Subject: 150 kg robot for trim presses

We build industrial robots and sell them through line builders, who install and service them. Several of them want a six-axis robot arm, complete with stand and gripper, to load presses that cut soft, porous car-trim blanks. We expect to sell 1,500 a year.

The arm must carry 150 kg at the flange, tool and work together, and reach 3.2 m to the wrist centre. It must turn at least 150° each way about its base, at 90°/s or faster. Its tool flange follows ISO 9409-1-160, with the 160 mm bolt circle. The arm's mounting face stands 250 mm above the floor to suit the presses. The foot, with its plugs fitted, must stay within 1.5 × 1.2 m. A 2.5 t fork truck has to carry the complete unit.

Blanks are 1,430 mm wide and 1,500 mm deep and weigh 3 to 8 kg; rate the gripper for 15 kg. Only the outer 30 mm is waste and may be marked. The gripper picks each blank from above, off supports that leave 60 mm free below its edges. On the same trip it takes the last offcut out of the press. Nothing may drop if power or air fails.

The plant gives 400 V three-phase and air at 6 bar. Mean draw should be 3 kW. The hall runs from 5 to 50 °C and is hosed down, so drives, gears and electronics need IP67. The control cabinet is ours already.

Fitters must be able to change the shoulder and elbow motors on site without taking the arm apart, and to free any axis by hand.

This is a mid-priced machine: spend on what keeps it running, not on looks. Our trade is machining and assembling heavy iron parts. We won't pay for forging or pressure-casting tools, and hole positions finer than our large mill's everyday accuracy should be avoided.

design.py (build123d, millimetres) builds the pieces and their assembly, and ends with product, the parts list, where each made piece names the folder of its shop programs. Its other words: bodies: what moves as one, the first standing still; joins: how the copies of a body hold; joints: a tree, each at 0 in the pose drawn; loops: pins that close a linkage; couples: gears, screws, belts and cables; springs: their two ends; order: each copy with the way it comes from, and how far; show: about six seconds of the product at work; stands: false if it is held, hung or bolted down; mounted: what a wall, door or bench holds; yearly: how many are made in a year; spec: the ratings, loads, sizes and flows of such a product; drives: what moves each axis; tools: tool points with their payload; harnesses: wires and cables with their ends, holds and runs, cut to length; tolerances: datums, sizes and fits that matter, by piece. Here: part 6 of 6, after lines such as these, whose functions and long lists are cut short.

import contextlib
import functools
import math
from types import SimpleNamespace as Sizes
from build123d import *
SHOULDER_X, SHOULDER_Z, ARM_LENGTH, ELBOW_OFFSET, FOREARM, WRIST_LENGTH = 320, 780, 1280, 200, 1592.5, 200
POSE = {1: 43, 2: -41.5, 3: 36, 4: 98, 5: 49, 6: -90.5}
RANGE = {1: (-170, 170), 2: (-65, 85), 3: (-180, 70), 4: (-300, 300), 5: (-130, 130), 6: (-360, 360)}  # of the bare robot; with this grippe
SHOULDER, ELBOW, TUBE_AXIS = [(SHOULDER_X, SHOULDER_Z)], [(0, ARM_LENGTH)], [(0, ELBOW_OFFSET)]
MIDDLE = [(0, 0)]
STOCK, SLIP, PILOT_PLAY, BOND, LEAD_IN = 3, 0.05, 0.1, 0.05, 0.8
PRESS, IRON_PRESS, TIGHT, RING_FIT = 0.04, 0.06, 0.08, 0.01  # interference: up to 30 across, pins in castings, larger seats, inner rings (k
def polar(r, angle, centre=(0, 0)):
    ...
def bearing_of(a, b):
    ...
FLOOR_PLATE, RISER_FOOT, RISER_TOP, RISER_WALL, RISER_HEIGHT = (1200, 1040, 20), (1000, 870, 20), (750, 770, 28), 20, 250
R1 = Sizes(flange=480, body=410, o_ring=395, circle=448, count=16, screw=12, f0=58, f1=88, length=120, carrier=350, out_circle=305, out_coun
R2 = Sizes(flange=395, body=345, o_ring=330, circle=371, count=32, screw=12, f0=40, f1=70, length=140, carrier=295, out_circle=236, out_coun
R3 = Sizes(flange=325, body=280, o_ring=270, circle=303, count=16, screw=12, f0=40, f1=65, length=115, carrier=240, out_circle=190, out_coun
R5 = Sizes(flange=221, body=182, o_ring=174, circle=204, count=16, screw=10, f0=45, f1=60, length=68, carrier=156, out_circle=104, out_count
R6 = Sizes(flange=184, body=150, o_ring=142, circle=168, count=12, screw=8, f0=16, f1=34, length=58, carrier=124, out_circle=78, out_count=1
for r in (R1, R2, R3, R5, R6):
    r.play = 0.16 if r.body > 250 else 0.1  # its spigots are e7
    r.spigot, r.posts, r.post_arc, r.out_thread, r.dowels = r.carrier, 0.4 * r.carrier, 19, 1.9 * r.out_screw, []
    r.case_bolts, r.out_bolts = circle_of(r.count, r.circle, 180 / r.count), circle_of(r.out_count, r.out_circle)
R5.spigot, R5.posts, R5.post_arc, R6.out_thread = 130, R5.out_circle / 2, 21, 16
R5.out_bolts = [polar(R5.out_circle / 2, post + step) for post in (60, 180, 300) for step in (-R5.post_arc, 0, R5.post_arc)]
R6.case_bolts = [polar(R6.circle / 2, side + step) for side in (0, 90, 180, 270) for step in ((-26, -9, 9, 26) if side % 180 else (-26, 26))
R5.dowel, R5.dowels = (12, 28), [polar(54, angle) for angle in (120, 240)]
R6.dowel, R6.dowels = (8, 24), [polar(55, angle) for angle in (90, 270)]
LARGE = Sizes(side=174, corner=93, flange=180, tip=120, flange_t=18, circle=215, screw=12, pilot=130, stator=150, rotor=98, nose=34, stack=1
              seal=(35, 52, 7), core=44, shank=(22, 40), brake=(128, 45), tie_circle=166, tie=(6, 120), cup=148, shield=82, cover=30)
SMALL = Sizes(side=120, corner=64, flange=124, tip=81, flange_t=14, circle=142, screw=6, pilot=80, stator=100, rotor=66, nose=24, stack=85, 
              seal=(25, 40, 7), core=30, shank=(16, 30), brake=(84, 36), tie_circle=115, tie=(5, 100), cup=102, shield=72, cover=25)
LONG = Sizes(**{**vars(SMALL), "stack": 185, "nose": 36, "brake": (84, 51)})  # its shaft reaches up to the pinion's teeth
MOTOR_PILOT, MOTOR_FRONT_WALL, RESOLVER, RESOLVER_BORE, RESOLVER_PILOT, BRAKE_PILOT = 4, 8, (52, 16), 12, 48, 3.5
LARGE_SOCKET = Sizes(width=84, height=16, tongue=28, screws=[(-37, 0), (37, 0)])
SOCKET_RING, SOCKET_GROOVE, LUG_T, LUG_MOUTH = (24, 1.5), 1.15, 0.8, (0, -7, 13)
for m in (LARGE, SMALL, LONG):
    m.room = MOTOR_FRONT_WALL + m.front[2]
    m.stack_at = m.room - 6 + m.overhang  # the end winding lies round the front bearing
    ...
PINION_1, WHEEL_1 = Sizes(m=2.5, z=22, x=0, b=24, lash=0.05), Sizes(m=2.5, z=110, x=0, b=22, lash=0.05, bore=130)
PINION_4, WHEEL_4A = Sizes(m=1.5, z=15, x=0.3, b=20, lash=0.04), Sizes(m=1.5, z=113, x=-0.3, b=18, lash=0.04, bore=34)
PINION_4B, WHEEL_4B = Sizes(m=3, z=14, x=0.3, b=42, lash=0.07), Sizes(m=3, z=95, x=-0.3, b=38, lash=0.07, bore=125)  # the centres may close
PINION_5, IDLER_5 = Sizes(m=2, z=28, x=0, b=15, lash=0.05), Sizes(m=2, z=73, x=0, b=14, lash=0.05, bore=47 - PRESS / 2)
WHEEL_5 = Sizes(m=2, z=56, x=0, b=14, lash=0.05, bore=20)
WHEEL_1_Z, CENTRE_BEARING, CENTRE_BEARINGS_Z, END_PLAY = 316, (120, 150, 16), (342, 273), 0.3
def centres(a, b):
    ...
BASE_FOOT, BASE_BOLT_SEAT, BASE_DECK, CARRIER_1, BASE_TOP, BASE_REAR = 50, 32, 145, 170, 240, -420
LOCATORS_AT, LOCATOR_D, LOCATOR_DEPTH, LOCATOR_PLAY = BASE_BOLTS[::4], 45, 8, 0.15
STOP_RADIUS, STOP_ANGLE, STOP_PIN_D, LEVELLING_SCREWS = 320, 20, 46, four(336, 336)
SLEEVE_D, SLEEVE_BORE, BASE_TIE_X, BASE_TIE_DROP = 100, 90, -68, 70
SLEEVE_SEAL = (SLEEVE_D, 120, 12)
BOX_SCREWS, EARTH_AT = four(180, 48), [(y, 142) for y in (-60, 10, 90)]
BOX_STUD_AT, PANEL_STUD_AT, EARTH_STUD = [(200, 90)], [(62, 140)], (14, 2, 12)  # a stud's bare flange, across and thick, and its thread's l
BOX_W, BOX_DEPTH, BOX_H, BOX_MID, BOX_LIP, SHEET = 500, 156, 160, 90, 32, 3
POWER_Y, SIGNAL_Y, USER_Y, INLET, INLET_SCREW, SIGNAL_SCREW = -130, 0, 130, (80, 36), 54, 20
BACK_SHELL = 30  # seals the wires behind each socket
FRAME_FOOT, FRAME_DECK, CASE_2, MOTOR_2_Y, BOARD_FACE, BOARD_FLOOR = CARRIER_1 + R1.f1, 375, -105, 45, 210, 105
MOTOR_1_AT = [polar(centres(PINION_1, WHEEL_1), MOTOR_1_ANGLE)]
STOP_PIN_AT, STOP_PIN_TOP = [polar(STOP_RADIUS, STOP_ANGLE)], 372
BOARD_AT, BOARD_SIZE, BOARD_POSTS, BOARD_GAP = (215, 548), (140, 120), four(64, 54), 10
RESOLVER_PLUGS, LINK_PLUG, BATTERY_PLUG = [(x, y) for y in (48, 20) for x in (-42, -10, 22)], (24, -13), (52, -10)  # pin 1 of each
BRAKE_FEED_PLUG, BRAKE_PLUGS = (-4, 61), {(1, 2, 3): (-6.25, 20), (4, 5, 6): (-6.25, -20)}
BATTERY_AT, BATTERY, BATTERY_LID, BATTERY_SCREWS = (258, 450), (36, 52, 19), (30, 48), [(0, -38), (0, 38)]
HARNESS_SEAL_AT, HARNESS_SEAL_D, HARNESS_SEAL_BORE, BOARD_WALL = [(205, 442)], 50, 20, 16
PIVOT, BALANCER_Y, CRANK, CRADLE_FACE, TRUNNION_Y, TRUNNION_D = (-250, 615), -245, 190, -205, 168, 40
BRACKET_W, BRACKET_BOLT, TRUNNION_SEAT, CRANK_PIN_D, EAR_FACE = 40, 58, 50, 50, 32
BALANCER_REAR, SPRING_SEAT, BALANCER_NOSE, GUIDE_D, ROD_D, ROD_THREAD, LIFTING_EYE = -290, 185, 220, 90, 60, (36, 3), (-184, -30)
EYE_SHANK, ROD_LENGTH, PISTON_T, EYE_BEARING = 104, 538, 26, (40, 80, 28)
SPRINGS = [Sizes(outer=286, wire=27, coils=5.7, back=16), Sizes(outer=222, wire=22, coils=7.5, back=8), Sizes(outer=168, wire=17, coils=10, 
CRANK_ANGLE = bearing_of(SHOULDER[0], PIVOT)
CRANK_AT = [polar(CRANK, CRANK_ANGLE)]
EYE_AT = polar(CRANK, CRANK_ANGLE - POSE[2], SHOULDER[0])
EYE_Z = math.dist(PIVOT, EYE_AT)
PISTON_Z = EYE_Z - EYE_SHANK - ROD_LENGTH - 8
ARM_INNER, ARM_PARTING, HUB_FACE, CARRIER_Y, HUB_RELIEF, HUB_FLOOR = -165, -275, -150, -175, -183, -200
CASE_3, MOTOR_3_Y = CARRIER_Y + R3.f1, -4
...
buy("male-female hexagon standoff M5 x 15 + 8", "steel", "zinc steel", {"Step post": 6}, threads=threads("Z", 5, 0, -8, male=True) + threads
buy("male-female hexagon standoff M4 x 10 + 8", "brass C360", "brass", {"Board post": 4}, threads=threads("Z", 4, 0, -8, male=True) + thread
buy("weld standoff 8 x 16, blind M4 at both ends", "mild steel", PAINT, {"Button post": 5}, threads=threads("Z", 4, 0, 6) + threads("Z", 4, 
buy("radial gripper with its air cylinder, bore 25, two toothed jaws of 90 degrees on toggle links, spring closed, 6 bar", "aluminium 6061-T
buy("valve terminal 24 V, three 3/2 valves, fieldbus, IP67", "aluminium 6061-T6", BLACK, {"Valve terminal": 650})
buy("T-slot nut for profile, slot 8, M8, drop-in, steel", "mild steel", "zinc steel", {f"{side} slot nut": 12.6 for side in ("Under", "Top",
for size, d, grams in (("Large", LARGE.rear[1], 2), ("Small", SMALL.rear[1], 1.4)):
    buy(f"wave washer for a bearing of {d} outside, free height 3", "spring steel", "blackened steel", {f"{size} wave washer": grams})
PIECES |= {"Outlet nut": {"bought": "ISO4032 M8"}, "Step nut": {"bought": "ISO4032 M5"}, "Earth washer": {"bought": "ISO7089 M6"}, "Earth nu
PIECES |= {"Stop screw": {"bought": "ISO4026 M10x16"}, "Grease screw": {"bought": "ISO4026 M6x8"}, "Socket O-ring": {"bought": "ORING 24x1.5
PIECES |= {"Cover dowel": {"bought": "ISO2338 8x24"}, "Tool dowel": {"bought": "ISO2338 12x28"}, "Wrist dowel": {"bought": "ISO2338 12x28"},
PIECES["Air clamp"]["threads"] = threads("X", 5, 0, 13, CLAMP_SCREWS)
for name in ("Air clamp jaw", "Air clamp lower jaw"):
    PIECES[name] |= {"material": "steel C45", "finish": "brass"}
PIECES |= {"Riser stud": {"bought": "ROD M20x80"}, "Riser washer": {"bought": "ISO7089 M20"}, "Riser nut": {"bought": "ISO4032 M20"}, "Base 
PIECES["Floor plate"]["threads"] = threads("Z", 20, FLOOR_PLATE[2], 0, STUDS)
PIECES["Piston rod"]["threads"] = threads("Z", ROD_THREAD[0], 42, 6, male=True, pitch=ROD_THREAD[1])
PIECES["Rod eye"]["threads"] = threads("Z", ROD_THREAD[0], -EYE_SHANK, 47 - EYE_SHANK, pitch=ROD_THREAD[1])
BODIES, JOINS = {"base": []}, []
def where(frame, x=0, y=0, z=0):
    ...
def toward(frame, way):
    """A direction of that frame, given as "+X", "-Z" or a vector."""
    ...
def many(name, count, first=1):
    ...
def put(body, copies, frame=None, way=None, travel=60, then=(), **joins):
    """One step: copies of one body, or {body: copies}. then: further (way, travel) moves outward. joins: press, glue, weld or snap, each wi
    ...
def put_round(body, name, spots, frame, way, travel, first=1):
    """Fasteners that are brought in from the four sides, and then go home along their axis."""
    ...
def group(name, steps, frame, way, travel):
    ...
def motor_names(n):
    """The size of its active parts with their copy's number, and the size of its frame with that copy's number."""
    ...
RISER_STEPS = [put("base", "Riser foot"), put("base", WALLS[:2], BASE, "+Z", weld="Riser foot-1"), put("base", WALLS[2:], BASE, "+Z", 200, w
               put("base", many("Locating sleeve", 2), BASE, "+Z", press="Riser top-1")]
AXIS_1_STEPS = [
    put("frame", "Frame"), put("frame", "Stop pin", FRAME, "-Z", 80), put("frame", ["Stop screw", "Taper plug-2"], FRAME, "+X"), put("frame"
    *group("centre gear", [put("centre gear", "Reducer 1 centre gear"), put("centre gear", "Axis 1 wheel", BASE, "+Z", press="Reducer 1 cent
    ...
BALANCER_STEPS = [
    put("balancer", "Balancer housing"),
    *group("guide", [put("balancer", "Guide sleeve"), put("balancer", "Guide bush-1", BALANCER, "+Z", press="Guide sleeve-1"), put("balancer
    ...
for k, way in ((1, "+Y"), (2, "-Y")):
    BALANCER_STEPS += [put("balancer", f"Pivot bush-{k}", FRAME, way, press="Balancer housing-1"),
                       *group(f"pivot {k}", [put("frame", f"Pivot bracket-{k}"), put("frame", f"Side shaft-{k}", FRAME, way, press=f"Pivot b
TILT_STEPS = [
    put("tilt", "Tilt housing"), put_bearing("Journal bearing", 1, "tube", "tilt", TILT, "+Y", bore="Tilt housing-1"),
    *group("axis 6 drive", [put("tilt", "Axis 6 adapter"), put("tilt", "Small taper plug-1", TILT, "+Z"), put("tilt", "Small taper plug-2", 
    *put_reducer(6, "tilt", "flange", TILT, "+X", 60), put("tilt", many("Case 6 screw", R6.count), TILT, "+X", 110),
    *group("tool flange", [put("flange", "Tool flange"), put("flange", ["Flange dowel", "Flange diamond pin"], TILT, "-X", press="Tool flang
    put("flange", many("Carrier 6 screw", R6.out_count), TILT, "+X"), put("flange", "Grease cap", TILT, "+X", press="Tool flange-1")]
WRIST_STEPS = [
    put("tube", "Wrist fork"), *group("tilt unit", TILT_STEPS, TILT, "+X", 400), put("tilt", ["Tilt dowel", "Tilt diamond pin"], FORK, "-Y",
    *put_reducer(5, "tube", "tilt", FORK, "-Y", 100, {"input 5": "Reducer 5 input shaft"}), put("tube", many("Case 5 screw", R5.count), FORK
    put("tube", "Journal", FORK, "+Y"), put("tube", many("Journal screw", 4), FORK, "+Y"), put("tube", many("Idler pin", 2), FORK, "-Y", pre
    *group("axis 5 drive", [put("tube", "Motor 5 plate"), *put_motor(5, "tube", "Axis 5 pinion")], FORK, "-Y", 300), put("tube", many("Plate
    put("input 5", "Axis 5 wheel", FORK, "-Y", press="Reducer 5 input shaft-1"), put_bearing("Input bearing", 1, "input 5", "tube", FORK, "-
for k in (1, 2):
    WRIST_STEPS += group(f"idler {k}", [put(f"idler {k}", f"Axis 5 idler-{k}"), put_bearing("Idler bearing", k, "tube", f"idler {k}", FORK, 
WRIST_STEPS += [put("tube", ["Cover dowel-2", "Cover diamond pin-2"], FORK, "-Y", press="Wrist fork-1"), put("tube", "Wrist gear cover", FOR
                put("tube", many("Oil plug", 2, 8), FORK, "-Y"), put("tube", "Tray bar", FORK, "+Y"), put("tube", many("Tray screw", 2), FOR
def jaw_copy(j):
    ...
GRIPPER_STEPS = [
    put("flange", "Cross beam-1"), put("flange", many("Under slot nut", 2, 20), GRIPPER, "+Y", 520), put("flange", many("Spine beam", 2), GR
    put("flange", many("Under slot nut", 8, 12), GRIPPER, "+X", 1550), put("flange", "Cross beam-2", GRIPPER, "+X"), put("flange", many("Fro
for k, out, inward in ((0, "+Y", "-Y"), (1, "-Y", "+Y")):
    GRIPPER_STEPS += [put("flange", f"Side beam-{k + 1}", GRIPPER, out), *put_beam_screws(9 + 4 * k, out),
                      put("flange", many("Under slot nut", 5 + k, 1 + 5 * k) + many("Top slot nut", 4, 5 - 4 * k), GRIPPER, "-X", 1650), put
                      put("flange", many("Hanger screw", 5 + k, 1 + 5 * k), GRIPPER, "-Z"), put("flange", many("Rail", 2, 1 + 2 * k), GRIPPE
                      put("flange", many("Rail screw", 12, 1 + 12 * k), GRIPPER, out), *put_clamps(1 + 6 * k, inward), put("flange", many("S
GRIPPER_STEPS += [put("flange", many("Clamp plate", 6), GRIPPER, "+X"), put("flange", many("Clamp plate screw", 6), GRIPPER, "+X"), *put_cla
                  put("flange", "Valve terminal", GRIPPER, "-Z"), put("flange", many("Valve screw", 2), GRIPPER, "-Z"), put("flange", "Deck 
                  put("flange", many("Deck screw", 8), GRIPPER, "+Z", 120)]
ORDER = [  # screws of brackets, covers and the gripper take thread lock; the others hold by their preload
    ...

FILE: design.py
    *group("wrist", WRIST_STEPS, TUBE, "+X", 60), *put_round("tube", "Tube screw", TUBE_BOLTS, TUBE, "-X", 55, TUBE_SCREWS + 1),
    *group("outlet", [put("tube", "Outlet cover"), put("tube", "Outlet grommet") | {"in_place": "opened"}, put("tube", "Conduit clamp-5", TUBE, "+Y"),
                      put("tube", "Outlet nut", TUBE, "-Y")], TUBE, "+Y", 60), put("tube", many("Port screw", 2, 3), TUBE, "+Y"),
    *group("panel", [put("base", "Connector panel"), put("base", many("Weld nut", 6) + ["Earth stud-2"], BASE, "+X", 170, weld="Connector panel-1"),
                     put("base", "Earth washer-5", BASE, "+X", 170), put("base", "Earth nut-2", BASE, "+X", 170), put("base", many("Step post", 4), BASE, "+Z"),
                     put("base", many("Step nut", 4), BASE, "-Z", 20, [("+X", 170)]), put("base", many("Panel socket", 2) + ["Signal socket"], BASE, "-X"), put("base", many("Inlet screw", 6), BASE, "-X")], BASE, "-X", 180),
    put("base", many("Panel screw", 4), BASE, "-X"), put("base", "Step plate", BASE, "+Z"), put("base", many("Step screw", 4), BASE, "+Z"),
    put("frame", "Harness seal", press="Frame-1") | {"in_place": "opened"},
    *group("board cover", [put("frame", "Board cover"), put("frame", many("Weld nut", 2, 7) + many("Button post", 4) + many("Gasket washer", 6), FRAME, "-Y", weld="Board cover-1"),
                           put("frame", "Board gasket", FRAME, "-Y", glue="Board cover-1"), put("frame", many("Push button", 6), FRAME, "+Y"),
                           put("frame", many("Button nut", 6), FRAME, "-Y"), put("frame", "Button guard", FRAME, "+Y"), put("frame", many("Guard screw", 4), FRAME, "+Y"),
                           put("frame", "Brake release board", FRAME, "-Y"), put("frame", many("Board screw", 4, 5), FRAME, "-Y")], FRAME, "+Y", 60),
    put("frame", many("Board cover screw", 6), FRAME, "+Y"),
    *group("battery", [put("frame", "Battery lid"), put("frame", ["Lid gasket", "Battery"], FRAME, "-Y", glue="Battery lid-1")], FRAME, "+Y", 60), put("frame", many("Battery screw", 2), FRAME, "+Y"),
    put("tube", "Port cover", TUBE, "-Y"), put("tube", many("Port screw", 2), TUBE, "-Y"),
    put("tilt", "Motor hood", TILT, "-X", 90), put("tilt", many("Hood screw", 4), TILT, "-X"), put("tube", "Wrist cable cover", FORK, "+Y"), put("tube", many("Wrist cover screw", 6, 11), FORK, "+Y"),
    put("tube", "Clamp post", TUBE, "+Y"), put("tube", many("Conduit clamp", 3), TUBE, "+Y"), put("flange", "Tool dowel", TOOL, "+X", press="Tool flange-1"),
    *group("adapter", [put("flange", "Adapter plate"), put("flange", many("Adapter cheek", 2), GRIPPER, "-Z", 170, weld="Adapter plate-1"), put("flange", "Adapter disc", TOOL, "-X", weld=many("Adapter cheek", 2))], TOOL, "+X", 60),
    put("flange", many("Tool screw", 6), TOOL, "+X"), put("flange", "Conduit clamp-4", GRIPPER, "-Z"), *group("gripper", GRIPPER_STEPS, GRIPPER, "+Z", 100),
    put("flange", many("Adapter dowel", 2), GRIPPER, "-Z", press="Adapter plate-1"), put("flange", many("Adapter screw", 8), GRIPPER, "-Z"),
    *[put("base", f"Floor cable plug-{k}", BASE, "-X", snap=f"Panel socket-{k}") for k in (1, 2)],
    put("base", "Signal plug", BASE, "-X")]


# ================================================================ joints, gearing and drives
def hinge(name, parent, child, frame, way, **more):
    return {"name": name, "type": "hinge", "on": parent, "moves": child, "at": where(frame), "axis": toward(frame, way), **more}


LINKS = ["base", "frame", "lower arm", "arm housing", "tube", "tilt", "flange"]
AXES = {1: (CASE_1_AT * Pos(0, 0, 60), "+Z"), 2: (LOWER * Pos(0, CASE_2, 0), "+Y"), 3: (UPPER * Pos(0, CASE_3, 0), "+Y"), 4: (TUBE, "+X"), 5: (TILT, "+Y"), 6: (FLANGE * Pos(CASE_6, 0, 0), "+X")}
MOTOR_BODY = {1: "frame", 2: "frame", 3: "arm housing", 4: "arm housing", 5: "tube", 6: "tilt"}
JAWS = [f"jaw {k + 1}" for k in range(len(JAW_PLACES))]
SIDE_JAWS, FRONT_JAWS = JAWS[:2 * len(SIDE_CLAMPS)], JAWS[2 * len(SIDE_CLAMPS):]
EYES = [polar(CRANK, CRANK_ANGLE - lean, SHOULDER[0]) for lean in range(RANGE[2][0], RANGE[2][1] + 1)]
ROCK, STROKE = [bearing_of(PIVOT, EYE_AT) - bearing_of(PIVOT, eye) for eye in EYES], [math.dist(PIVOT, eye) - EYE_Z for eye in EYES]
JOINTS = [
    *[hinge(f"axis {n}", LINKS[n - 1], LINKS[n], *AXES[n], range=[end - POSE[n] for end in RANGE[n]]) for n in AXES],
    *[hinge(f"motor {n}", MOTOR_BODY[n], f"rotor {n}", MOTOR[n], "+Z") for n in AXES],
    hinge("centre gear", "frame", "centre gear", FRAME * Pos(0, 0, 350), "+Z"), hinge("pinion shaft", "arm housing", "pinion shaft", UPPER * on("X", GEAR_SPLIT, IDLER_4_AT)[0], "+Z"),
    hinge("input 5", "tube", "input 5", FORK * Pos(0, GEARS_5_Y, 0), "+Y"), *[hinge(f"idler {k + 1}", "tube", f"idler {k + 1}", FORK * place, "+Z") for k, place in enumerate(on("Y", GEARS_5_Y - 7, IDLERS_5_AT))],
    hinge("balancer pivot", "frame", "balancer", BALANCER, "+Y", range=[min(ROCK) - 0.5, max(ROCK) + 0.5]),
    {"name": "balancer rod", "type": "slide", "on": "balancer", "moves": "rod", "at": where(BALANCER, z=SPRING_SEAT), "axis": toward(BALANCER, "+Z"), "range": [min(STROKE) - 0.5, max(STROKE) + 0.5]},
    *[hinge(jaw, "flange", jaw, clamp * Pos(JAW_PIVOT[0], 0, JAW_PIVOT[1]), "-Y", range=[0, JAW_SWING]) for jaw, clamp in zip(JAWS, JAW_PLACES)]]


def spur(follows, follower, follower_gear, drive, driver, driver_gear):
    return {"follows": follows, "drive": drive, "ratio": -driver_gear.z / follower_gear.z, "between": [follower, driver]}


def cycloid(follows, n, feed, sign):
    return {"follows": follows, "drive": f"axis {n}", "ratio": sign * REDUCERS[n][2], "between": [f"Reducer {n} {feed}-1", f"Reducer {n} crank-1"], "unit": True}


COUPLES = [
    cycloid("centre gear", 1, "centre gear", -1), spur("motor 1", "Axis 1 pinion-1", PINION_1, "centre gear", "Axis 1 wheel-1", WHEEL_1),
    cycloid("motor 2", 2, "input gear", 1), cycloid("motor 3", 3, "input gear", -1),
    spur("pinion shaft", "Axis 4 pinion shaft-1", PINION_4B, "axis 4", "Axis 4 wheel-1", WHEEL_4B), spur("motor 4", "Axis 4 pinion-1", PINION_4, "pinion shaft", "Axis 4 first wheel-1", WHEEL_4A),
    cycloid("input 5", 5, "input shaft", 1), spur("idler 1", "Axis 5 idler-1", IDLER_5, "input 5", "Axis 5 wheel-1", WHEEL_5), spur("idler 2", "Axis 5 idler-2", IDLER_5, "idler 1", "Axis 5 idler-1", IDLER_5),
    spur("motor 5", "Axis 5 pinion-1", PINION_5, "idler 2", "Axis 5 idler-2", IDLER_5), cycloid("motor 6", 6, "input gear", -1)]
RATINGS = {1: (3100, 7800, 100), 2: (7000, 17500, 90), 3: (4900, 12250, 90), 4: (1135, 2500, 170), 5: (1135, 2500, 120), 6: (600, 1500, 190)}  # N m rated and peak, degrees a second; at top speed the motor's power limits the torque
DRIVES = [{"joint": f"axis {n}", "by": [f"{motor_names(n)[0]} motor {part}-{motor_names(n)[1]}" for part in ("stator", "rotor")], "rated": rated, "peak": peak, "speed": speed, "brake": True}
          for n, (rated, peak, speed) in RATINGS.items()]
# One piston works both jaws of a clamp. Air opens it with 295 N; its spring shuts it with 130 N, through links that end 12 degrees short of dead centre on levers of 12.
DRIVES += [{"joint": jaw, "by": [f"Air clamp-{k // 2 + 1}", jaw_copy(k + 1)], "rated": 3.5, "peak": 3.7, "speed": 450} for k, jaw in enumerate(JAWS)]


def fits(axis, d, level, size, spots=MIDDLE, **more):
    return [{"at": [round(v, 3) for v in point(axis, level, spot)], "d": d, "size": size, "ra": 1.6, **more} for spot in spots]


CLOSE_SIZES = {
    "Riser top": fits("Z", LOCATOR_D, RISER_TOP[2] - 4, "H7", LOCATORS_AT, position=0.08),
    "Base": fits("Z", R1.carrier, CARRIER_1 + 3, "H7") + fits("Z", SLEEVE_D, CARRIER_1 - 5, "H7") + fits("Z", LOCATOR_D, 7, "H7", LOCATORS_AT, position=0.08),
    "Frame": fits("Z", R1.body, FRAME_FOOT + 5, "H7") + fits("Y", R2.body, CASE_2 + 5, "H7", SHOULDER) + fits("Z", CENTRE_BEARING[1], CENTRE_BEARINGS_Z[0] + 8, "H7", position=0.08)
             + fits("Z", LARGE.pilot, FRAME_DECK - 3, "H7", MOTOR_1_AT, position=0.05) + fits("Y", LARGE.pilot, MOTOR_2_Y - 3, "H7", SHOULDER, position=0.05)
    + fits("Z", SLEEVE_SEAL[1], FRAME_DECK - 5, "H8", position=0.1) + fits("Z", STOP_PIN_D, STOP_PIN_TOP + 20, "H8", STOP_PIN_AT),
    "Lower arm": fits("Y", R2.carrier, CARRIER_Y + 3, "H7") + fits("Y", R3.carrier, CARRIER_Y + 3, "H7", ELBOW)
    + fits("Y", CRANK_PIN_D, BALANCER_Y - 45, "H7", CRANK_AT) + fits("Y", EYE_BEARING[0], BALANCER_Y + 45, "H7", CRANK_AT),
    "Arm housing": fits("X", FRONT_BEARING[1] - PRESS, FRONT_BEARING_X + 5, "JS7", TUBE_AXIS, position=0.03) + fits("X", REAR_BEARING[1] - PRESS, REAR_BEARING_X - 5, "JS7", TUBE_AXIS)
                   + fits("Y", R3.body, CASE_3 + 5, "H7") + fits("X", IDLER_BEARING[1], IDLER_FRONT_X - 8, "H6", IDLER_4_AT, position=0.02)
                   + fits("X", LONG.pilot, MOTOR_4_X - 3, "H7", MOTOR_4_AT, position=0.03) + fits("X", 8, GEAR_SPLIT + 6, "H7", GEAR_CASE_DOWELS, position=0.02)
    + fits("Y", LARGE.pilot, MOTOR_3_Y - 3, "H7", position=0.05),
    "Gear cover": fits("X", REAR_SEAL[1], GEAR_LID + 2, "H8", TUBE_AXIS, position=0.1) + fits("X", IDLER_BEARING[1], IDLER_REAR_X + 8, "H6", IDLER_4_AT, position=0.02) + fits("X", 8, GEAR_SPLIT - 6, "H7", GEAR_CASE_DOWELS, position=0.02),
    "Tube shaft": fits("X", FRONT_BEARING[0] + PRESS, FRONT_BEARING_X + 5, "JS7") + fits("X", REAR_BEARING[0] - SLIP, REAR_BEARING_X - 5, "JS7")
                  + fits("X", WHEEL_4_BORE + TIGHT, WHEEL_4_STOP - 2, "JS6", position=0.02) + fits("X", TUBE_PILOT, TUBE_FLANGE - 3, "H7")
    + fits("X", REAR_SEAL[0], GEAR_LID + 2, "h9", ra=0.8) + fits("X", FRONT_SEAL[0], HOUSING_FRONT - 8, "h9", ra=0.8),
    "Arm extension": fits("X", TUBE_PILOT - PILOT_PLAY, -2, "js7") + fits("X", TOOL_PIN, WRIST_FLANGE - TUBE_FLANGE - 6, "H7", WRIST_DOWELS, position=0.03),
    "Wrist fork": fits("Y", R5.body, CASE_5 + 5, "H7") + fits("Y", IDLER_PIN_D, CASE_5 + 10, "H7", IDLERS_5_AT, position=0.04) + fits("Y", 8, GEAR_SIDE + 6, "H7", WRIST_COVER_DOWELS, position=0.02)
                  + fits("X", TOOL_PIN, FORK_REAR + 6, "H7", WRIST_DOWELS, position=0.03) + fits("Y", JOURNAL_SEAT, FORK_GAP + 8, "H7", position=0.03),
    "Journal": fits("Z", JOURNAL_D, TILT_SIDE - TRAY_FLOOR - 5, "js6") + fits("Z", JOURNAL_SEAT - PILOT_PLAY, -8, "js7"),
    "Tilt housing": fits("Y", R5.spigot, CARRIER_5 - 2, "H7") + fits("Y", JOURNAL_BEARING[1] - PRESS, TILT_SIDE - 5, "JS7", position=0.05) + fits("X", R6.flange, ADAPTER_SEAT + 2, "H7")
    + fits("Y", R5.dowel[0], CARRIER_5 + 6, "H7", R5.dowels, position=0.03),
    "Motor 5 plate": fits("Z", SMALL.pilot, 3, "H7") + fits("Z", 27 + SLIP, PLATE_5_T / 2, "H7", [(centres(IDLER_5, PINION_5), 0)], position=0.03),
    "Axis 6 adapter": fits("X", R6.body, CASE_6 - 5, "H7") + fits("X", SMALL.pilot, MOTOR_6_X + 3, "H7", position=0.03) + fits("X", R6.flange - PILOT_PLAY, MOTOR_6_X + 2, "js7"),
    **{f"{size} motor housing": fits("Z", m.pilot - SLIP, -2, "js6") + fits("Z", m.seal[1], 0, "H8") + fits("Z", m.front[1], m.room - 5, "H6", position=0.03) + fits("Z", m.stator, m.housing - 10, "H7")
       for size, m in (("Large", LARGE), ("Long", LONG), ("Small", SMALL))},
    "Wrist gear cover": fits("Y", IDLER_PIN_D + 2 * SLIP, INPUT_BEARING_Y - 5, "H8", IDLERS_5_AT, position=0.04) + fits("Y", 35, INPUT_BEARING_Y - 5, "H7", position=0.03) + fits("Y", 8, GEAR_SIDE - 6, "H7", WRIST_COVER_DOWELS, position=0.02),
    "Tool flange": fits("X", TOOL_PIN, WRIST_LENGTH - 5, "H7", [TOOL_PIN_AT], position=0.03) + fits("X", TOOL_PILOT, WRIST_LENGTH - 4, "H7") + fits("X", R6.carrier, CARRIER_6 - 2, "H7", position=0.03)
    + fits("X", GREASE_CAP[0], CARRIER_6 + 4, "H8") + fits("X", R6.dowel[0], CARRIER_6 + 6, "H7", R6.dowels, position=0.03),
    "Adapter disc": fits("X", TOOL_PILOT - PILOT_PLAY, -3, "js7") + fits("X", TOOL_PIN, ADAPTER_T / 2, "H7", [TOOL_PIN_AT], position=0.03),
    "Rod eye": fits("Y", EYE_BEARING[1] - PRESS, 0, "JS6")}
TOLERANCES = {name: {"general": "ISO 2768-mK", "features": features} for name, features in CLOSE_SIZES.items()}
TOLERANCES["Arm housing"]["datums"] = [[GEAR_SPLIT, 0, 38], [REAR_BEARING_X - 5, (REAR_BEARING[1] - PRESS) / 2, ELBOW_OFFSET]]


# ================================================================ wiring
def terminal(copy, by, frame, at, out, row=None, **more):
    return {"on": copy, "by": by, "at": where(frame, *at), "out": toward(frame, out), **({"row": toward(frame, row)} if row else {}), **more}


def hold(frame, at, along, **how):
    return {**how, "at": where(frame, *at), "along": toward(frame, along)}


def led(frame, *points):
    return [where(frame, *p) for p in points]


def sleeved(*via):
    return {"via": list(via), "cover": "sleeve"}


def link(name, after, first, second, *via, holds=None, **cores):
    """A harness of one run, from end "a" to end "b"."""
    return {"name": name, "after": after, "ends": {"a": first, "b": second}, "holds": holds or {}, "runs": [["a", *via, "b"]], **cores}


PHASES = {"U": "black", "V": "brown", "W": "grey", "PE": "green-yellow"}
RESOLVER_COLOURS = ["white", "brown", "green", "yellow", "grey", "pink", "blue", "red", "black"]  # the black sleeve is on the screen
MOTOR_WIRE = {1: (2.5, 13), 2: (4, 20.5), 3: (4, 17.5), 4: (1.5, 7), 5: (1, 6), 6: (1, 4)}  # mm2, and amps at the joint's rated torque
BRAKE_AMPS, LEAD_SLACK = {"Large": 0.85, "Small": 0.5}, 38


def phase_net(n, phase):
    return phase if phase == "PE" else f"{phase}{n}"


def resolver_nets(n):
    return [pair + side for pair in (f"EXC{(n + 2) // 3}", f"SIN{n}", f"COS{n}") for side in "PN"]


def feedback_nets(n):
    """Four twisted pairs, the last for the winding's PTC, and the screen."""
    return resolver_nets(n) + [f"PTC{n}", "GND", "GND"]

def motor_leads(n):
    """Inside a motor: the leads of winding, earth lug, PTC, brake and resolver are soldered to the socket block's tongue while that is still outside, and their slack lies beside the brake."""
    size, i, frame, k = motor_names(n)
    m, at, socket, after = {"Large": LARGE, "Long": LONG, "Small": SMALL}[size], MOTOR[n], f"{size} motor socket-{i}", f"Socket O-ring-{n}"
    x, z, winding_end, (mm2, amps) = m.cup / 2 - 10, m.socket_at, m.stack_at + m.stack + m.overhang, MOTOR_WIRE[n]

    def wires(nets, kind, colours, current):
        return [[net, f"a.{pin}", f"b.{pin}", f"{kind} {colour}", 0 if net == "PE" else current] for pin, (net, colour) in enumerate(zip(nets, colours), 1)]
    return [link(f"Winding {n}", after, terminal(f"{size} motor winding-{2 * i}", "lead", at, (x + 1, 0, winding_end), "+Z", "+Y", pitch=2.8 if m is LARGE else 2.3),
                 terminal(socket, "solder", at, (x, 0, z - 4), "-Z", "+Y", pitch=4), z - winding_end + LEAD_SLACK, *led(at, (x, 0, m.brake_at), (x - 2, -22, z - 22)),
                 wires=wires([phase_net(n, p) for p in PHASES], f"{min(mm2, 2.5)} mm2 PTFE", PHASES.values(), amps)),
            link(f"Motor earth {n}", after, terminal(f"Earth lug-{n}", "lead", MOTOR_EARTHS[n - 1], LUG_MOUTH, "+Z", "+Y"),
                 terminal(socket, "solder", at, (x + 4, 9, z), "+Y", "+Z"), z - m.brake_at + LEAD_SLACK, *led(at, (x - 2, 14, z - 16), (x - 2, 27, z - 6)),
                 wires=wires(["PE"], f"{min(mm2, 2.5)} mm2 PTFE", [PHASES["PE"]], 0)),
            link(f"Thermistor {n}", after, terminal(f"{size} motor winding-{2 * i}", "lead", at, (x - 3, 0, winding_end), "+Z", "+Y", pitch=1.2),
                 terminal(socket, "solder", at, (x, -9, z), "-Y", "+Z", pitch=3), z - winding_end + LEAD_SLACK + 15, *led(at, (x - 3.5, 0, m.brake_at), (x - 6, -28, z - 12)),
                 wires=wires([f"PTC{n}", "GND"], "AWG28 PTFE", ["blue", "red"], 0.002)),
            link(f"Brake {n}", after, terminal(f"{size} brake-{i}", "lead", at, (x - 8, 22, z - 12), "+X", "+Z", pitch=1.5),
                 terminal(socket, "solder", at, (x, 9, z), "+Y", "+Z", pitch=3), 32 + LEAD_SLACK, *led(at, (x - 2, 28, z), (x - 2, 22, z + 22)), wires=wires([f"BRAKE{n}", "GND"], "AWG26 PTFE", ["red", "blue"], BRAKE_AMPS[frame])),
            link(f"Resolver {n}", after, terminal(f"{frame} resolver stator-{k}", "lead", at, (RESOLVER[0] / 2, 0, m.brake_at + m.brake[1] + 12), "+X", "+Y", pitch=1.2),
                 terminal(socket, "solder", at, (x, 0, z + 4), "+Z", "+Y", pitch=2), {"Large": 55, "Long": 42, "Small": 30}[size] + LEAD_SLACK, *led(at, (x - 4, -14, z + 34)),
                 wires=wires(resolver_nets(n), "AWG28 PTFE", RESOLVER_COLOURS, 0.03))]


def motor_plugs(n):
    size, i, _, _ = motor_names(n)
    mouths = {"Large": [("M23 6", (LARGE_SOCKET.height, -15, 0), "+X"), ("M12 12", (LARGE_SOCKET.height, 19, 0), "+X")],
              "Long": [("M17 7", (16, -13, 16), "+Z"), ("M12 12", (16, 15, 16), "+Z")],
              "Small": [("M12 power 6", (11.5, -10, 16), "+Z"), ("M12 12", (11.5, 11, 16), "+Z")]}[size]
    return {f"{name} {n}": terminal(f"{size} motor socket-{i}", by, SOCKETS[n - 1], at, out, "+Y", keyed="by the length of its branch") for name, (by, at, out) in zip(("motor", "resolver"), mouths)}


# Rails, all from the drive cabinet, which is left out with its stop circuit:
# - 400 V inverter outputs, one for each motor: power socket pins 1 to 24, 4 to 20.5 A as in MOTOR_WIRE, through the arm harness to each motor's power plug.
# - Protective earth: one core to each motor, which ends on its stator and on a screw in its end shield; the tie screws clamp shield and housing together on bare faces.
#   Pin 28 goes to a screw on the base, and two more screws there bond the box and the panel by their studs. Socket shells and step posts lie on masked seats of the panel.
# - +24V_BRAKE, 4.1 A, behind the brake contactor, and +24V_BUTTON for release by hand, which a battery with its own plug feeds on pins 26 and 27 when the cabinet is dead: pins 25 to 27 to the brake release board, whose fused and clamped outputs reach each brake through its motor's power plug.
# - +24V, 0.3 A, with RS-485: signal socket to the measurement board, which excites and reads each resolver, and reads each winding's PTC, through a cable of twisted pairs
#   whose screen is on pin 9 at both ends. With the supply off, a 7.2 V battery keeps the turn counters on 0.3 mA.
# - +24V, 1 A, fieldbus and air at 6 bar: user socket through the dress pack to the valve terminal, whose three valves open the three rows of clamps.
BRAKE_PIN = {n: (f"brakes {k + 1}", 2 * i + 1) for k, axes in enumerate(BRAKE_PLUGS) for i, n in enumerate(axes)}
ARM_HARNESS = {
    "name": "Arm harness", "after": "Tube screw-24",
    "ends": {"power": terminal("Panel socket-1", "heavy-duty", INLETS[0], (0, 0, -BACK_SHELL), "-Z", "+X", amps=40, after="@panel", fitted_in_place=True),
             "earth": terminal("Earth screw-1", "ring M6", BASE, (BASE_REAR - 1.6, *EARTH_AT[0]), "-Z", "-X"),
             "signal": terminal("Signal socket-1", "solder", SIGNAL_INLET, (0, 0, -BACK_SHELL), "-Z", "+X", pitch=3, after="@panel"),
             "link": {"board": "Measurement board-1", "ref": "J7"}, "brake feed": {"board": "Brake release board-1", "ref": "J1"},
             **{f"brakes {k}": {"board": "Brake release board-1", "ref": f"J{k + 1}", "keyed": "by its label"} for k in (1, 2)},
             **{f"input {n}": {"board": "Measurement board-1", "ref": f"J{n}", "keyed": "by its label"} for n in AXES},
             **{name: plug for n in AXES for name, plug in motor_plugs(n).items()}},
    "holds": {"box": hold(BASE, (-300, -24, 66), "+X"), "base": hold(BASE, (-140, -14, 64.5), "+X", tie="Base bracket-1"), "mast": hold(FRAME, (32.5, -13, 445), "+Z", tie="Cable mast-1"),
              "frame": hold(FRAME, (25, -16, 500), "+Z"), "boards": hold(FRAME, point("Y", BOARD_FLOOR - 4, HARNESS_SEAL_AT[0]), "+Y", by="Harness seal-1", after="Harness seal-1"),
              "side": hold(FRAME, (30, -112, 543), "-Y", tie="Cable mast-1"),
              "fork 1": hold(FRAME, (-150, 215, 700), (0.4, 0.6, -0.7)), "fork 2": hold(FRAME, (70, 262, 765), (1, 0.3, 0.5)),
              "shoulder": hold(LOWER, (13.5, -315, 0), "+Y", tie="Hub bracket-1"), "elbow": hold(LOWER, (13.5, -315, ARM_LENGTH), "-Y", tie="Hub bracket-2"),
              "top": hold(UPPER, (235, 0, 335.5), "+Y", tie="Top bracket-1"), "housing": hold(UPPER, (238, 130, 310), (0, 1, -0.5)),
              "rear": hold(UPPER, (-395, 185, 139), "-Y", tie="Rear bracket-1"), "tray": hold(FORK, (-325, 133, 25), "+X", tie="Tray bar-1")},
    "runs": [sleeved("power", 256, "box"), ["box", 200, *led(BASE, (-380, -50, 75), (-420, -60, 100)), "earth"], ["signal", 292, "box"], sleeved("box", 165, "base"), sleeved("base", 510, *led(BASE, (-70, -14, 58), (-22, -14, 82), (0, -14, 160), (10, 0, 350)), "mast"), sleeved("mast", 56, "frame"),
             sleeved("frame", 500, *led(FRAME, (5, 10, 640), (-60, 70, 740), (-140, 160, 750)), "fork 1"), sleeved("fork 1", 205, "motor 1"), ["fork 1", 195, "resolver 1"],
             sleeved("frame", 450, *led(FRAME, (20, 30, 620), (10, 140, 690), (20, 230, 735)), "fork 2"), sleeved("fork 2", 90, "motor 2"), ["fork 2", 120, "resolver 2"],
             sleeved("frame", 350, *led(FRAME, (60, 0, 560), (120, 10, 545), (185, 20, 470)), "boards"),
             *[["boards", 185 - y, *led(FRAME, (BOARD_AT[0] + x + 6, 168, 485)), f"input {n}"] for n, (x, y) in enumerate(RESOLVER_PLUGS, 1)], ["boards", 195, *led(FRAME, (235, 178, 510)), "link"],
             ["boards", 150, "brake feed"], ["boards", 150, "brakes 1"], ["boards", 155, "brakes 2"],
             sleeved("frame", 115, "side"), sleeved("side", 845, *led(FRAME, (40, -245, 500), (100, -400, 520), (220, -480, 660), (320, -450, 770)), "shoulder"),
             sleeved("shoulder", 1420, *led(LOWER, (20, -250, 60), (50, -275, 250), (60, -280, 640), (25, -280, 1050), (15, -250, 1220)), "elbow"),
             sleeved("elbow", 810, *led(UPPER, (20, -440, 25), (110, -480, 170), (210, -360, 310), (235, -160, 336)), "top"), sleeved("top", 140, "housing"),
             sleeved("housing", 405, *led(UPPER, (265, 205, 170), (240, 221, 30)), "motor 3"), ["housing", 445, *led(UPPER, (250, 190, 170), (230, 215, 0)), "resolver 3"],
             sleeved("housing", 180, *led(UPPER, (215, 205, 255)), "motor 4"), ["housing", 170, *led(UPPER, (205, 190, 255)), "resolver 4"],
             sleeved("housing", 990, *led(UPPER, (230, 260, 190), (150, 305, 95), (-100, 320, 70), (-320, 310, 80)), "rear"),
             sleeved("rear", 2005, *led(UPPER, (-440, 100, 160), (-440, 30, 195), (-340, 0, 218)), *led(TUBE, (0, -25, 0), (600, -30, 0)), *led(FORK, (-540, 20, 35), (-470, 65, 40), (-425, 108, 35)), "tray"),
             sleeved("tray", 345, *led(FORK, (-265, 140, -10), (-330, 150, -45), (-420, 135, -15)), "motor 5"), ["tray", 350, *led(FORK, (-265, 140, -10), (-330, 150, -45), (-420, 135, -15)), "resolver 5"],
             sleeved("tray", 585, *led(FORK, (-150, 150, 15), (-30, 155, 0), (5, 110, 0)), *led(TILT, (-35, 72, -18), (-110, 70, -31), (-152, 74, -12)), "motor 6"),
             ["tray", 675, *led(FORK, (-150, 150, 0), (-30, 160, 0), (12, 110, 0)), *led(TILT, (-35, 72, 16), (-130, 68, 40), (-172, 68, 16)), "resolver 6"]],
    "wires": [*[[phase_net(n, phase), f"power.{4 * n - 4 + pin}", f"motor {n}.{pin}", f"{mm2} mm2 flex{' PTFE' * (n < 4)} {colour}", 0 if phase == "PE" else amps]
                for n, (mm2, amps) in MOTOR_WIRE.items() for pin, (phase, colour) in enumerate(PHASES.items(), 1)],
              ["PE", "power.28", "earth.1", "4 mm2 flex green-yellow"],
              *[[net, f"power.{24 + pin}", f"brake feed.{pin}", f"1 mm2 flex {colour}", 4.1] for pin, (net, colour) in enumerate((("+24V_BRAKE", "red"), ("+24V_BUTTON", "orange"), ("GND", "blue")), 1)],
              *[[net, f"{plug}.{pin + k}", f"motor {n}.{5 + k}", f"0.34 mm2 flex {colour}", BRAKE_AMPS[motor_names(n)[2]]]
                for n, (plug, pin) in BRAKE_PIN.items() for k, (net, colour) in enumerate(((f"BRAKE{n}", "red"), ("GND", "blue")))]],
    "cables": [{"kind": "2x2x0.14 screened robot cable", "d": 4.6, "from": "signal", "to": "link",
                "cores": [[net, str(pin), str(pin), colour, 0.3] for pin, (net, colour) in enumerate(zip(("+24V", "GND", "RS485_A", "RS485_B", "GND"), RESOLVER_COLOURS[:4] + RESOLVER_COLOURS[-1:]), 1)]},
               *[{"kind": "4x2x0.14 screened robot cable", "d": 5, "from": f"input {n}", "to": f"resolver {n}",
                  "cores": [[net, str(pin), str(pin), colour, 0.03] for pin, (net, colour) in enumerate(zip(feedback_nets(n), RESOLVER_COLOURS), 1)]} for n in AXES]]}
EARTH_BONDS = [link(f"{name} earth", after, terminal(f"Earth screw-{k}", "ring M6", BASE, (BASE_REAR - 1.6, *EARTH_AT[k - 1]), "+Y", "-X"),
                    {"on": f"Earth stud-{stud}", "by": "ring M6", "at": where(EARTH_STUDS[stud - 1], z=EARTH_STUD[1]), "out": toward(BASE, out), "row": toward(EARTH_STUDS[stud - 1], "+Z")},
                    length, *led(BASE, *way), wires=[["PE", "a.1", "b.1", "4 mm2 flex green-yellow"]])
               for name, after, k, stud, out, length, way in (("Box", "Earth nut-1", 3, 1, "-Y", 110, [(-450, 145, 120)]), ("Panel", "@panel", 2, 2, "-Y", 300, [(-460, 70, 150), (-510, -40, 150)]))]
BATTERY_WIRES = [["VBAT", "a.1", "b.1", "AWG24 red", 0.1], ["GND", "a.2", "b.2", "AWG24 black", 0.1]]
BATTERY_JOINT = {"by": "JST SM 2", "at": where(FRAME, BATTERY_AT[0] + 12, BOARD_FACE - 34, BATTERY_AT[1] + 10), "row": toward(FRAME, "+X"), "body": "frame"}  # comes out through the window with the pack
BATTERY_LEADS = [link("Battery tail", "Board screw-4", BATTERY_JOINT | {"out": toward(FRAME, "+Z"), "mates": "Battery lead.b"}, {"board": "Measurement board-1", "ref": "J8"}, 140,
                      *led(FRAME, (272, 185, 540), (268, 165, 560)), wires=BATTERY_WIRES),
                 link("Battery lead", "@battery", terminal("Battery-1", "lead", FRAME, (BATTERY_AT[0] - 10, LID_Y - BATTERY[2], BATTERY_AT[1] - 15), "-Y", "+X", pitch=2),
                      BATTERY_JOINT | {"out": toward(FRAME, "-Z"), "mates": "Battery tail.a"}, 90, *led(FRAME, (250, 172, 418), (266, 174, 416)), wires=BATTERY_WIRES)]

VALVES = GRIPPER * Pos(*VALVES_AT, BEAM_UNDER - 39)
CONDUIT_Y = TUBE_FLANGE_D / 2 + CONDUIT_RISE
DRESS_PACK = {
    "name": "Dress pack", "after": "Port screw-4",
    "ends": {"user": terminal("Panel socket-2", "heavy-duty", INLETS[1], (0, 0, -BACK_SHELL), "-Z", "+X", amps=10, after="@panel", fitted_in_place=True),
             "valves": terminal("Valve terminal-1", "heavy-duty", VALVES, (0, -56, 0), "-Y", "+X", amps=10, after="Adapter screw-8", fitted_in_place=True)},
    "holds": {"base": hold(BASE, (-140, 14, 61), "+X", tie="Base bracket-1"), "mast": hold(FRAME, (31.5, -58, 760), "+Z", tie="Cable mast-1"),
              "balancer": hold(BALANCER, (-270, 0, -208), "-Y", tie="Balancer bracket-1"),
              "shoulder": hold(LOWER, (-16, -315, 0), "+Y", tie="Hub bracket-1"), "elbow": hold(LOWER, (-16, -315, ARM_LENGTH), "-Y", tie="Hub bracket-2"),
              "top": hold(UPPER, (235, 0, 364), "+Y", tie="Top bracket-1"), "under": hold(UPPER, (48, 48, -257), "-X", tie="Elbow bracket-1"),
              "outlet": hold(TUBE, (OUTLET_CLAMP[0][0], TUBE_PORT_FACE + SHEET + CONDUIT_RISE, 0), "+X", by="Conduit clamp-5"),
              **{f"clamp {k}": hold(EXTENSION, (x, CONDUIT_Y + CLAMP_POST * (k - 1), z), "+X", by=f"Conduit clamp-{k}", after="Conduit clamp-3") for k, (x, z) in enumerate(EXTENSION_CLAMPS, 1)},
              "clamp 3": hold(FORK, (COVER_CLAMP[0][0], CABLE_COVER_TOP + CONDUIT_RISE, COVER_CLAMP[0][1]), "+X", by="Conduit clamp-3", after="Conduit clamp-3"),
              "clamp 4": hold(GRIPPER, (*ADAPTER_CLAMP[0], ADAPTER_UNDER - CONDUIT_RISE), "+X", by="Conduit clamp-4", after="Conduit clamp-4")},
    "runs": [sleeved("user", 408, *led(BASE, (-330, 60, 70)), "base"),
             ["base", 870, *led(BASE, (-35, 16, 85), (-5, 16, 160), (-15, 5, 380)), *led(FRAME, (-5, -35, 580)), "mast",
              1130, *led(FRAME, (-10, -45, 835), (-110, -10, 800), (-230, 0, 690), (-380, 0, 590), (-490, -20, 650), (-520, -90, 810)), "balancer",
              1280, *led(BALANCER, (-276, -75, -208)), *led(FRAME, (-480, -400, 800), (-400, -480, 690), (-50, -500, 600), (250, -460, 760)), "shoulder"],
             sleeved("shoulder", 1415, *led(LOWER, (-15, -245, 65), (10, -275, 250), (20, -280, 640), (-15, -280, 1050), (-15, -245, 1215)), "elbow"),
             ["elbow", 1005, *led(UPPER, (-10, -450, 30), (80, -510, 190), (200, -380, 340), (235, -160, 364)), "top",
              1045, *led(UPPER, (250, 170, 345), (310, 230, 170), (310, 170, -70), (190, 80, -240)), "under",
              1775, *led(UPPER, (-100, 52, -266), (-250, 60, -210), (-450, 50, -10), (-490, 0, 130), (-400, -8, 190)), *led(TUBE, (-100, 10, 0), (220, 20, 0), (315, 100, 0)), "outlet"],
             {"via": ["outlet", 259, "clamp 1", 386, "clamp 2", 279, "clamp 3",
                      1580, *led(FORK, (-100, 220, -25)), *led(TOOL, (-110, 50, 205), (-50, 170, 90), (-70, 220, -90), (-190, 200, -260), (-290, 70, -330), (-200, -30, -300), (-40, 0, -195)), "clamp 4"], "cover": "conduit 29"},
             sleeved("clamp 4", 560, *led(GRIPPER, (280, 0, -130), (310, 10, -215), (220, 50, -240), (155, 120, -150)), "valves")],
    "cables": [{"kind": "blue PU hose", "d": 10, "from": "user", "to": "valves"}, {"kind": "blue PU hose", "d": 10, "from": "user", "to": "valves"},
               {"kind": "green fieldbus robot cable", "d": 6.5, "from": "user", "to": "valves", "amps": 0.1}, {"kind": "black 24 V robot cable", "d": 6.5, "from": "user", "to": "valves", "amps": 1}]}


def clamp_port(k, side):
    return terminal(f"Air clamp-{k}", "fitting", CLAMPS[k - 1], (30, CLAMP_BODY[1] / 2 * side, 0), (0, side, 0))


def air_line(k, source, side, *via, holds=None):
    return link(f"Air line {k}", "Valve screw-2", source, clamp_port(k, side), *via, holds=holds, cables=[{"kind": "black PU hose", "d": 6, "from": "a", "to": "b"}])


def valve_port(y):
    return terminal("Valve terminal-1", "fitting", VALVES, (37, y, 0), "+X")


AIR_LINES = [
    air_line(1, valve_port(30), -1, 595, *led(GRIPPER, (270, 480, -170), (170, 650, -260))),
    air_line(7, valve_port(-30), 1, 468, "tie", 985, *led(GRIPPER, (436, -130, -92), (260, -450, -150), (160, -680, -260)), holds={"tie": hold(GRIPPER, (435, 0, ADAPTER_UNDER - 3.5), "-Y", tie="Adapter plate-1")}),
    air_line(18, valve_port(0), 1, 640, "tape 1", 402, "tape 2", 402, "tape 3", 380, *led(GRIPPER, (1640, 690, -85), (1730, 750, -100)),
             holds={f"tape {k}": hold(GRIPPER, (280 + 400 * k, 660, BEAM_TOP - 3.5), "+X", by="tape", on="Deck sheet-1") for k in (1, 2, 3)}),
    *[air_line(k, clamp_port(k - step, -side), side, round((CLAMPS[k - 1].position - CLAMPS[k - step - 1].position).length) - 10) for row, step, side in ((range(2, 7), 1, -1), (range(8, 13), 1, 1), (range(13, 18), -1, 1)) for k in row]]


def floor_cable(name, socket, plug, by, frame, reach, kind, d, y):
    """Its first half metre; it goes on to the cabinet."""
    return link(name, plug, terminal(socket, by, frame, (0, 0, reach), "+Z", drawn=plug, amps=40 if socket == "Panel socket-1" else 8), {"by": "open", "at": where(BASE, -1150, y, d / 2 - RISER_HEIGHT), "out": toward(BASE, "+X")}, 630,
                cables=[{"kind": kind, "d": d, "from": "a", "to": "b"}])


FLOOR_CABLES = [floor_cable("Power cable", "Panel socket-1", "Floor cable plug-1", "heavy-duty", INLETS[0], 102, "grey power cable", 22, POWER_Y),
                floor_cable("Signal cable", "Signal socket-1", "Signal plug-1", "M23 12", SIGNAL_INLET, 74, "black screened cable", 9, SIGNAL_Y),
                floor_cable("User cable", "Panel socket-2", "Floor cable plug-2", "heavy-duty", INLETS[1], 102, "blue hybrid cable", 16, USER_Y)]
HARNESSES = [*[lead for n in AXES for lead in motor_leads(n)], ARM_HARNESS, *EARTH_BONDS, *BATTERY_LEADS, DRESS_PACK, *AIR_LINES, *FLOOR_CABLES]

product = {
    "name": "Six-axis industrial robot arm, 150 kg, 3.2 m, with sheet gripper",
    "yearly": 1500,
    "pieces": PIECES,
    "bodies": BODIES,
    "joins": JOINS,
    "joints": JOINTS,
    "loops": [{"between": ["rod", "lower arm"], "at": where(EYE), "axis": toward(EYE, "+Y")}],
    "couples": COUPLES,
    "springs": [{"copy": f"{name} spring-1", "from": ["balancer", where(BALANCER, z=SPRING_SEAT - size.back)], "to": ["rod", where(BALANCER, z=PISTON_Z - size.back)]}
                for name, size in zip(("Outer", "Middle", "Inner"), SPRINGS)],
    "drives": DRIVES,
    # The robot's 150 kg hold for tool and work together, with a moment of 1135 N m about axis 5 at most. This gripper reaches far out, and so leaves only its own rating for the work.
    "tools": [{"on": "Tool flange-1", "at": where(TOOL), "payload_kg": 150},
              {"on": "Spine beam-1", "at": where(GRIPPER, sum(HANGERS_X) / len(HANGERS_X), 0, BEAM_UNDER - CLAMP_DROP), "payload_kg": WORK_KG}],
    "harnesses": HARNESSES,
    "order": ORDER,
    "tolerances": TOLERANCES,
    "stands": False,
    "mounted": ["Floor plate-1"],
    "show": [
        {"move": {"axis 1": -43, "axis 2": 57, "axis 3": -22, "axis 4": -98, "axis 5": -104.5, "axis 6": 90.5} | dict.fromkeys(SIDE_JAWS, JAW_SWING), "seconds": 2.4},
        {"move": {"axis 2": 62, "axis 3": -18, "axis 5": -113.5}, "seconds": 0.6},
        {"move": dict.fromkeys(SIDE_JAWS, 0), "seconds": 0.4},
        {"move": {"axis 1": -100, "axis 2": 25, "axis 3": -30, "axis 5": -64.5}, "seconds": 1.7},
        {"move": {"axis 1": -150, "axis 2": 80, "axis 3": -52, "axis 5": -97.5} | dict.fromkeys(FRONT_JAWS, JAW_SWING), "seconds": 1.7},
        {"move": dict.fromkeys(SIDE_JAWS, JAW_SWING) | dict.fromkeys(FRONT_JAWS, 0), "seconds": 0.4},
        {"move": {"axis 2": 77, "axis 3": -57, "axis 5": -89.5}, "seconds": 0.6},
        {"move": dict.fromkeys([f"axis {n}" for n in AXES] + SIDE_JAWS, 0), "seconds": 3.6}],
    # 1,300 kg is the robot's own mass; the riser with its floor plate (490 kg) and the gripper (80 kg) are estimates.
    # Sealed to IP67: gear rooms, motors, plugs, the board recess and the valve terminal. Base, box, arms and wrist are open ways that hold only insulated cables.
    "spec": {"grams": 1870000, "volts": 400, "watts": 3000, "ip": 67, "celsius": [5, 50], "mates": [["Tool flange-1", "PCD 160"]]},
}
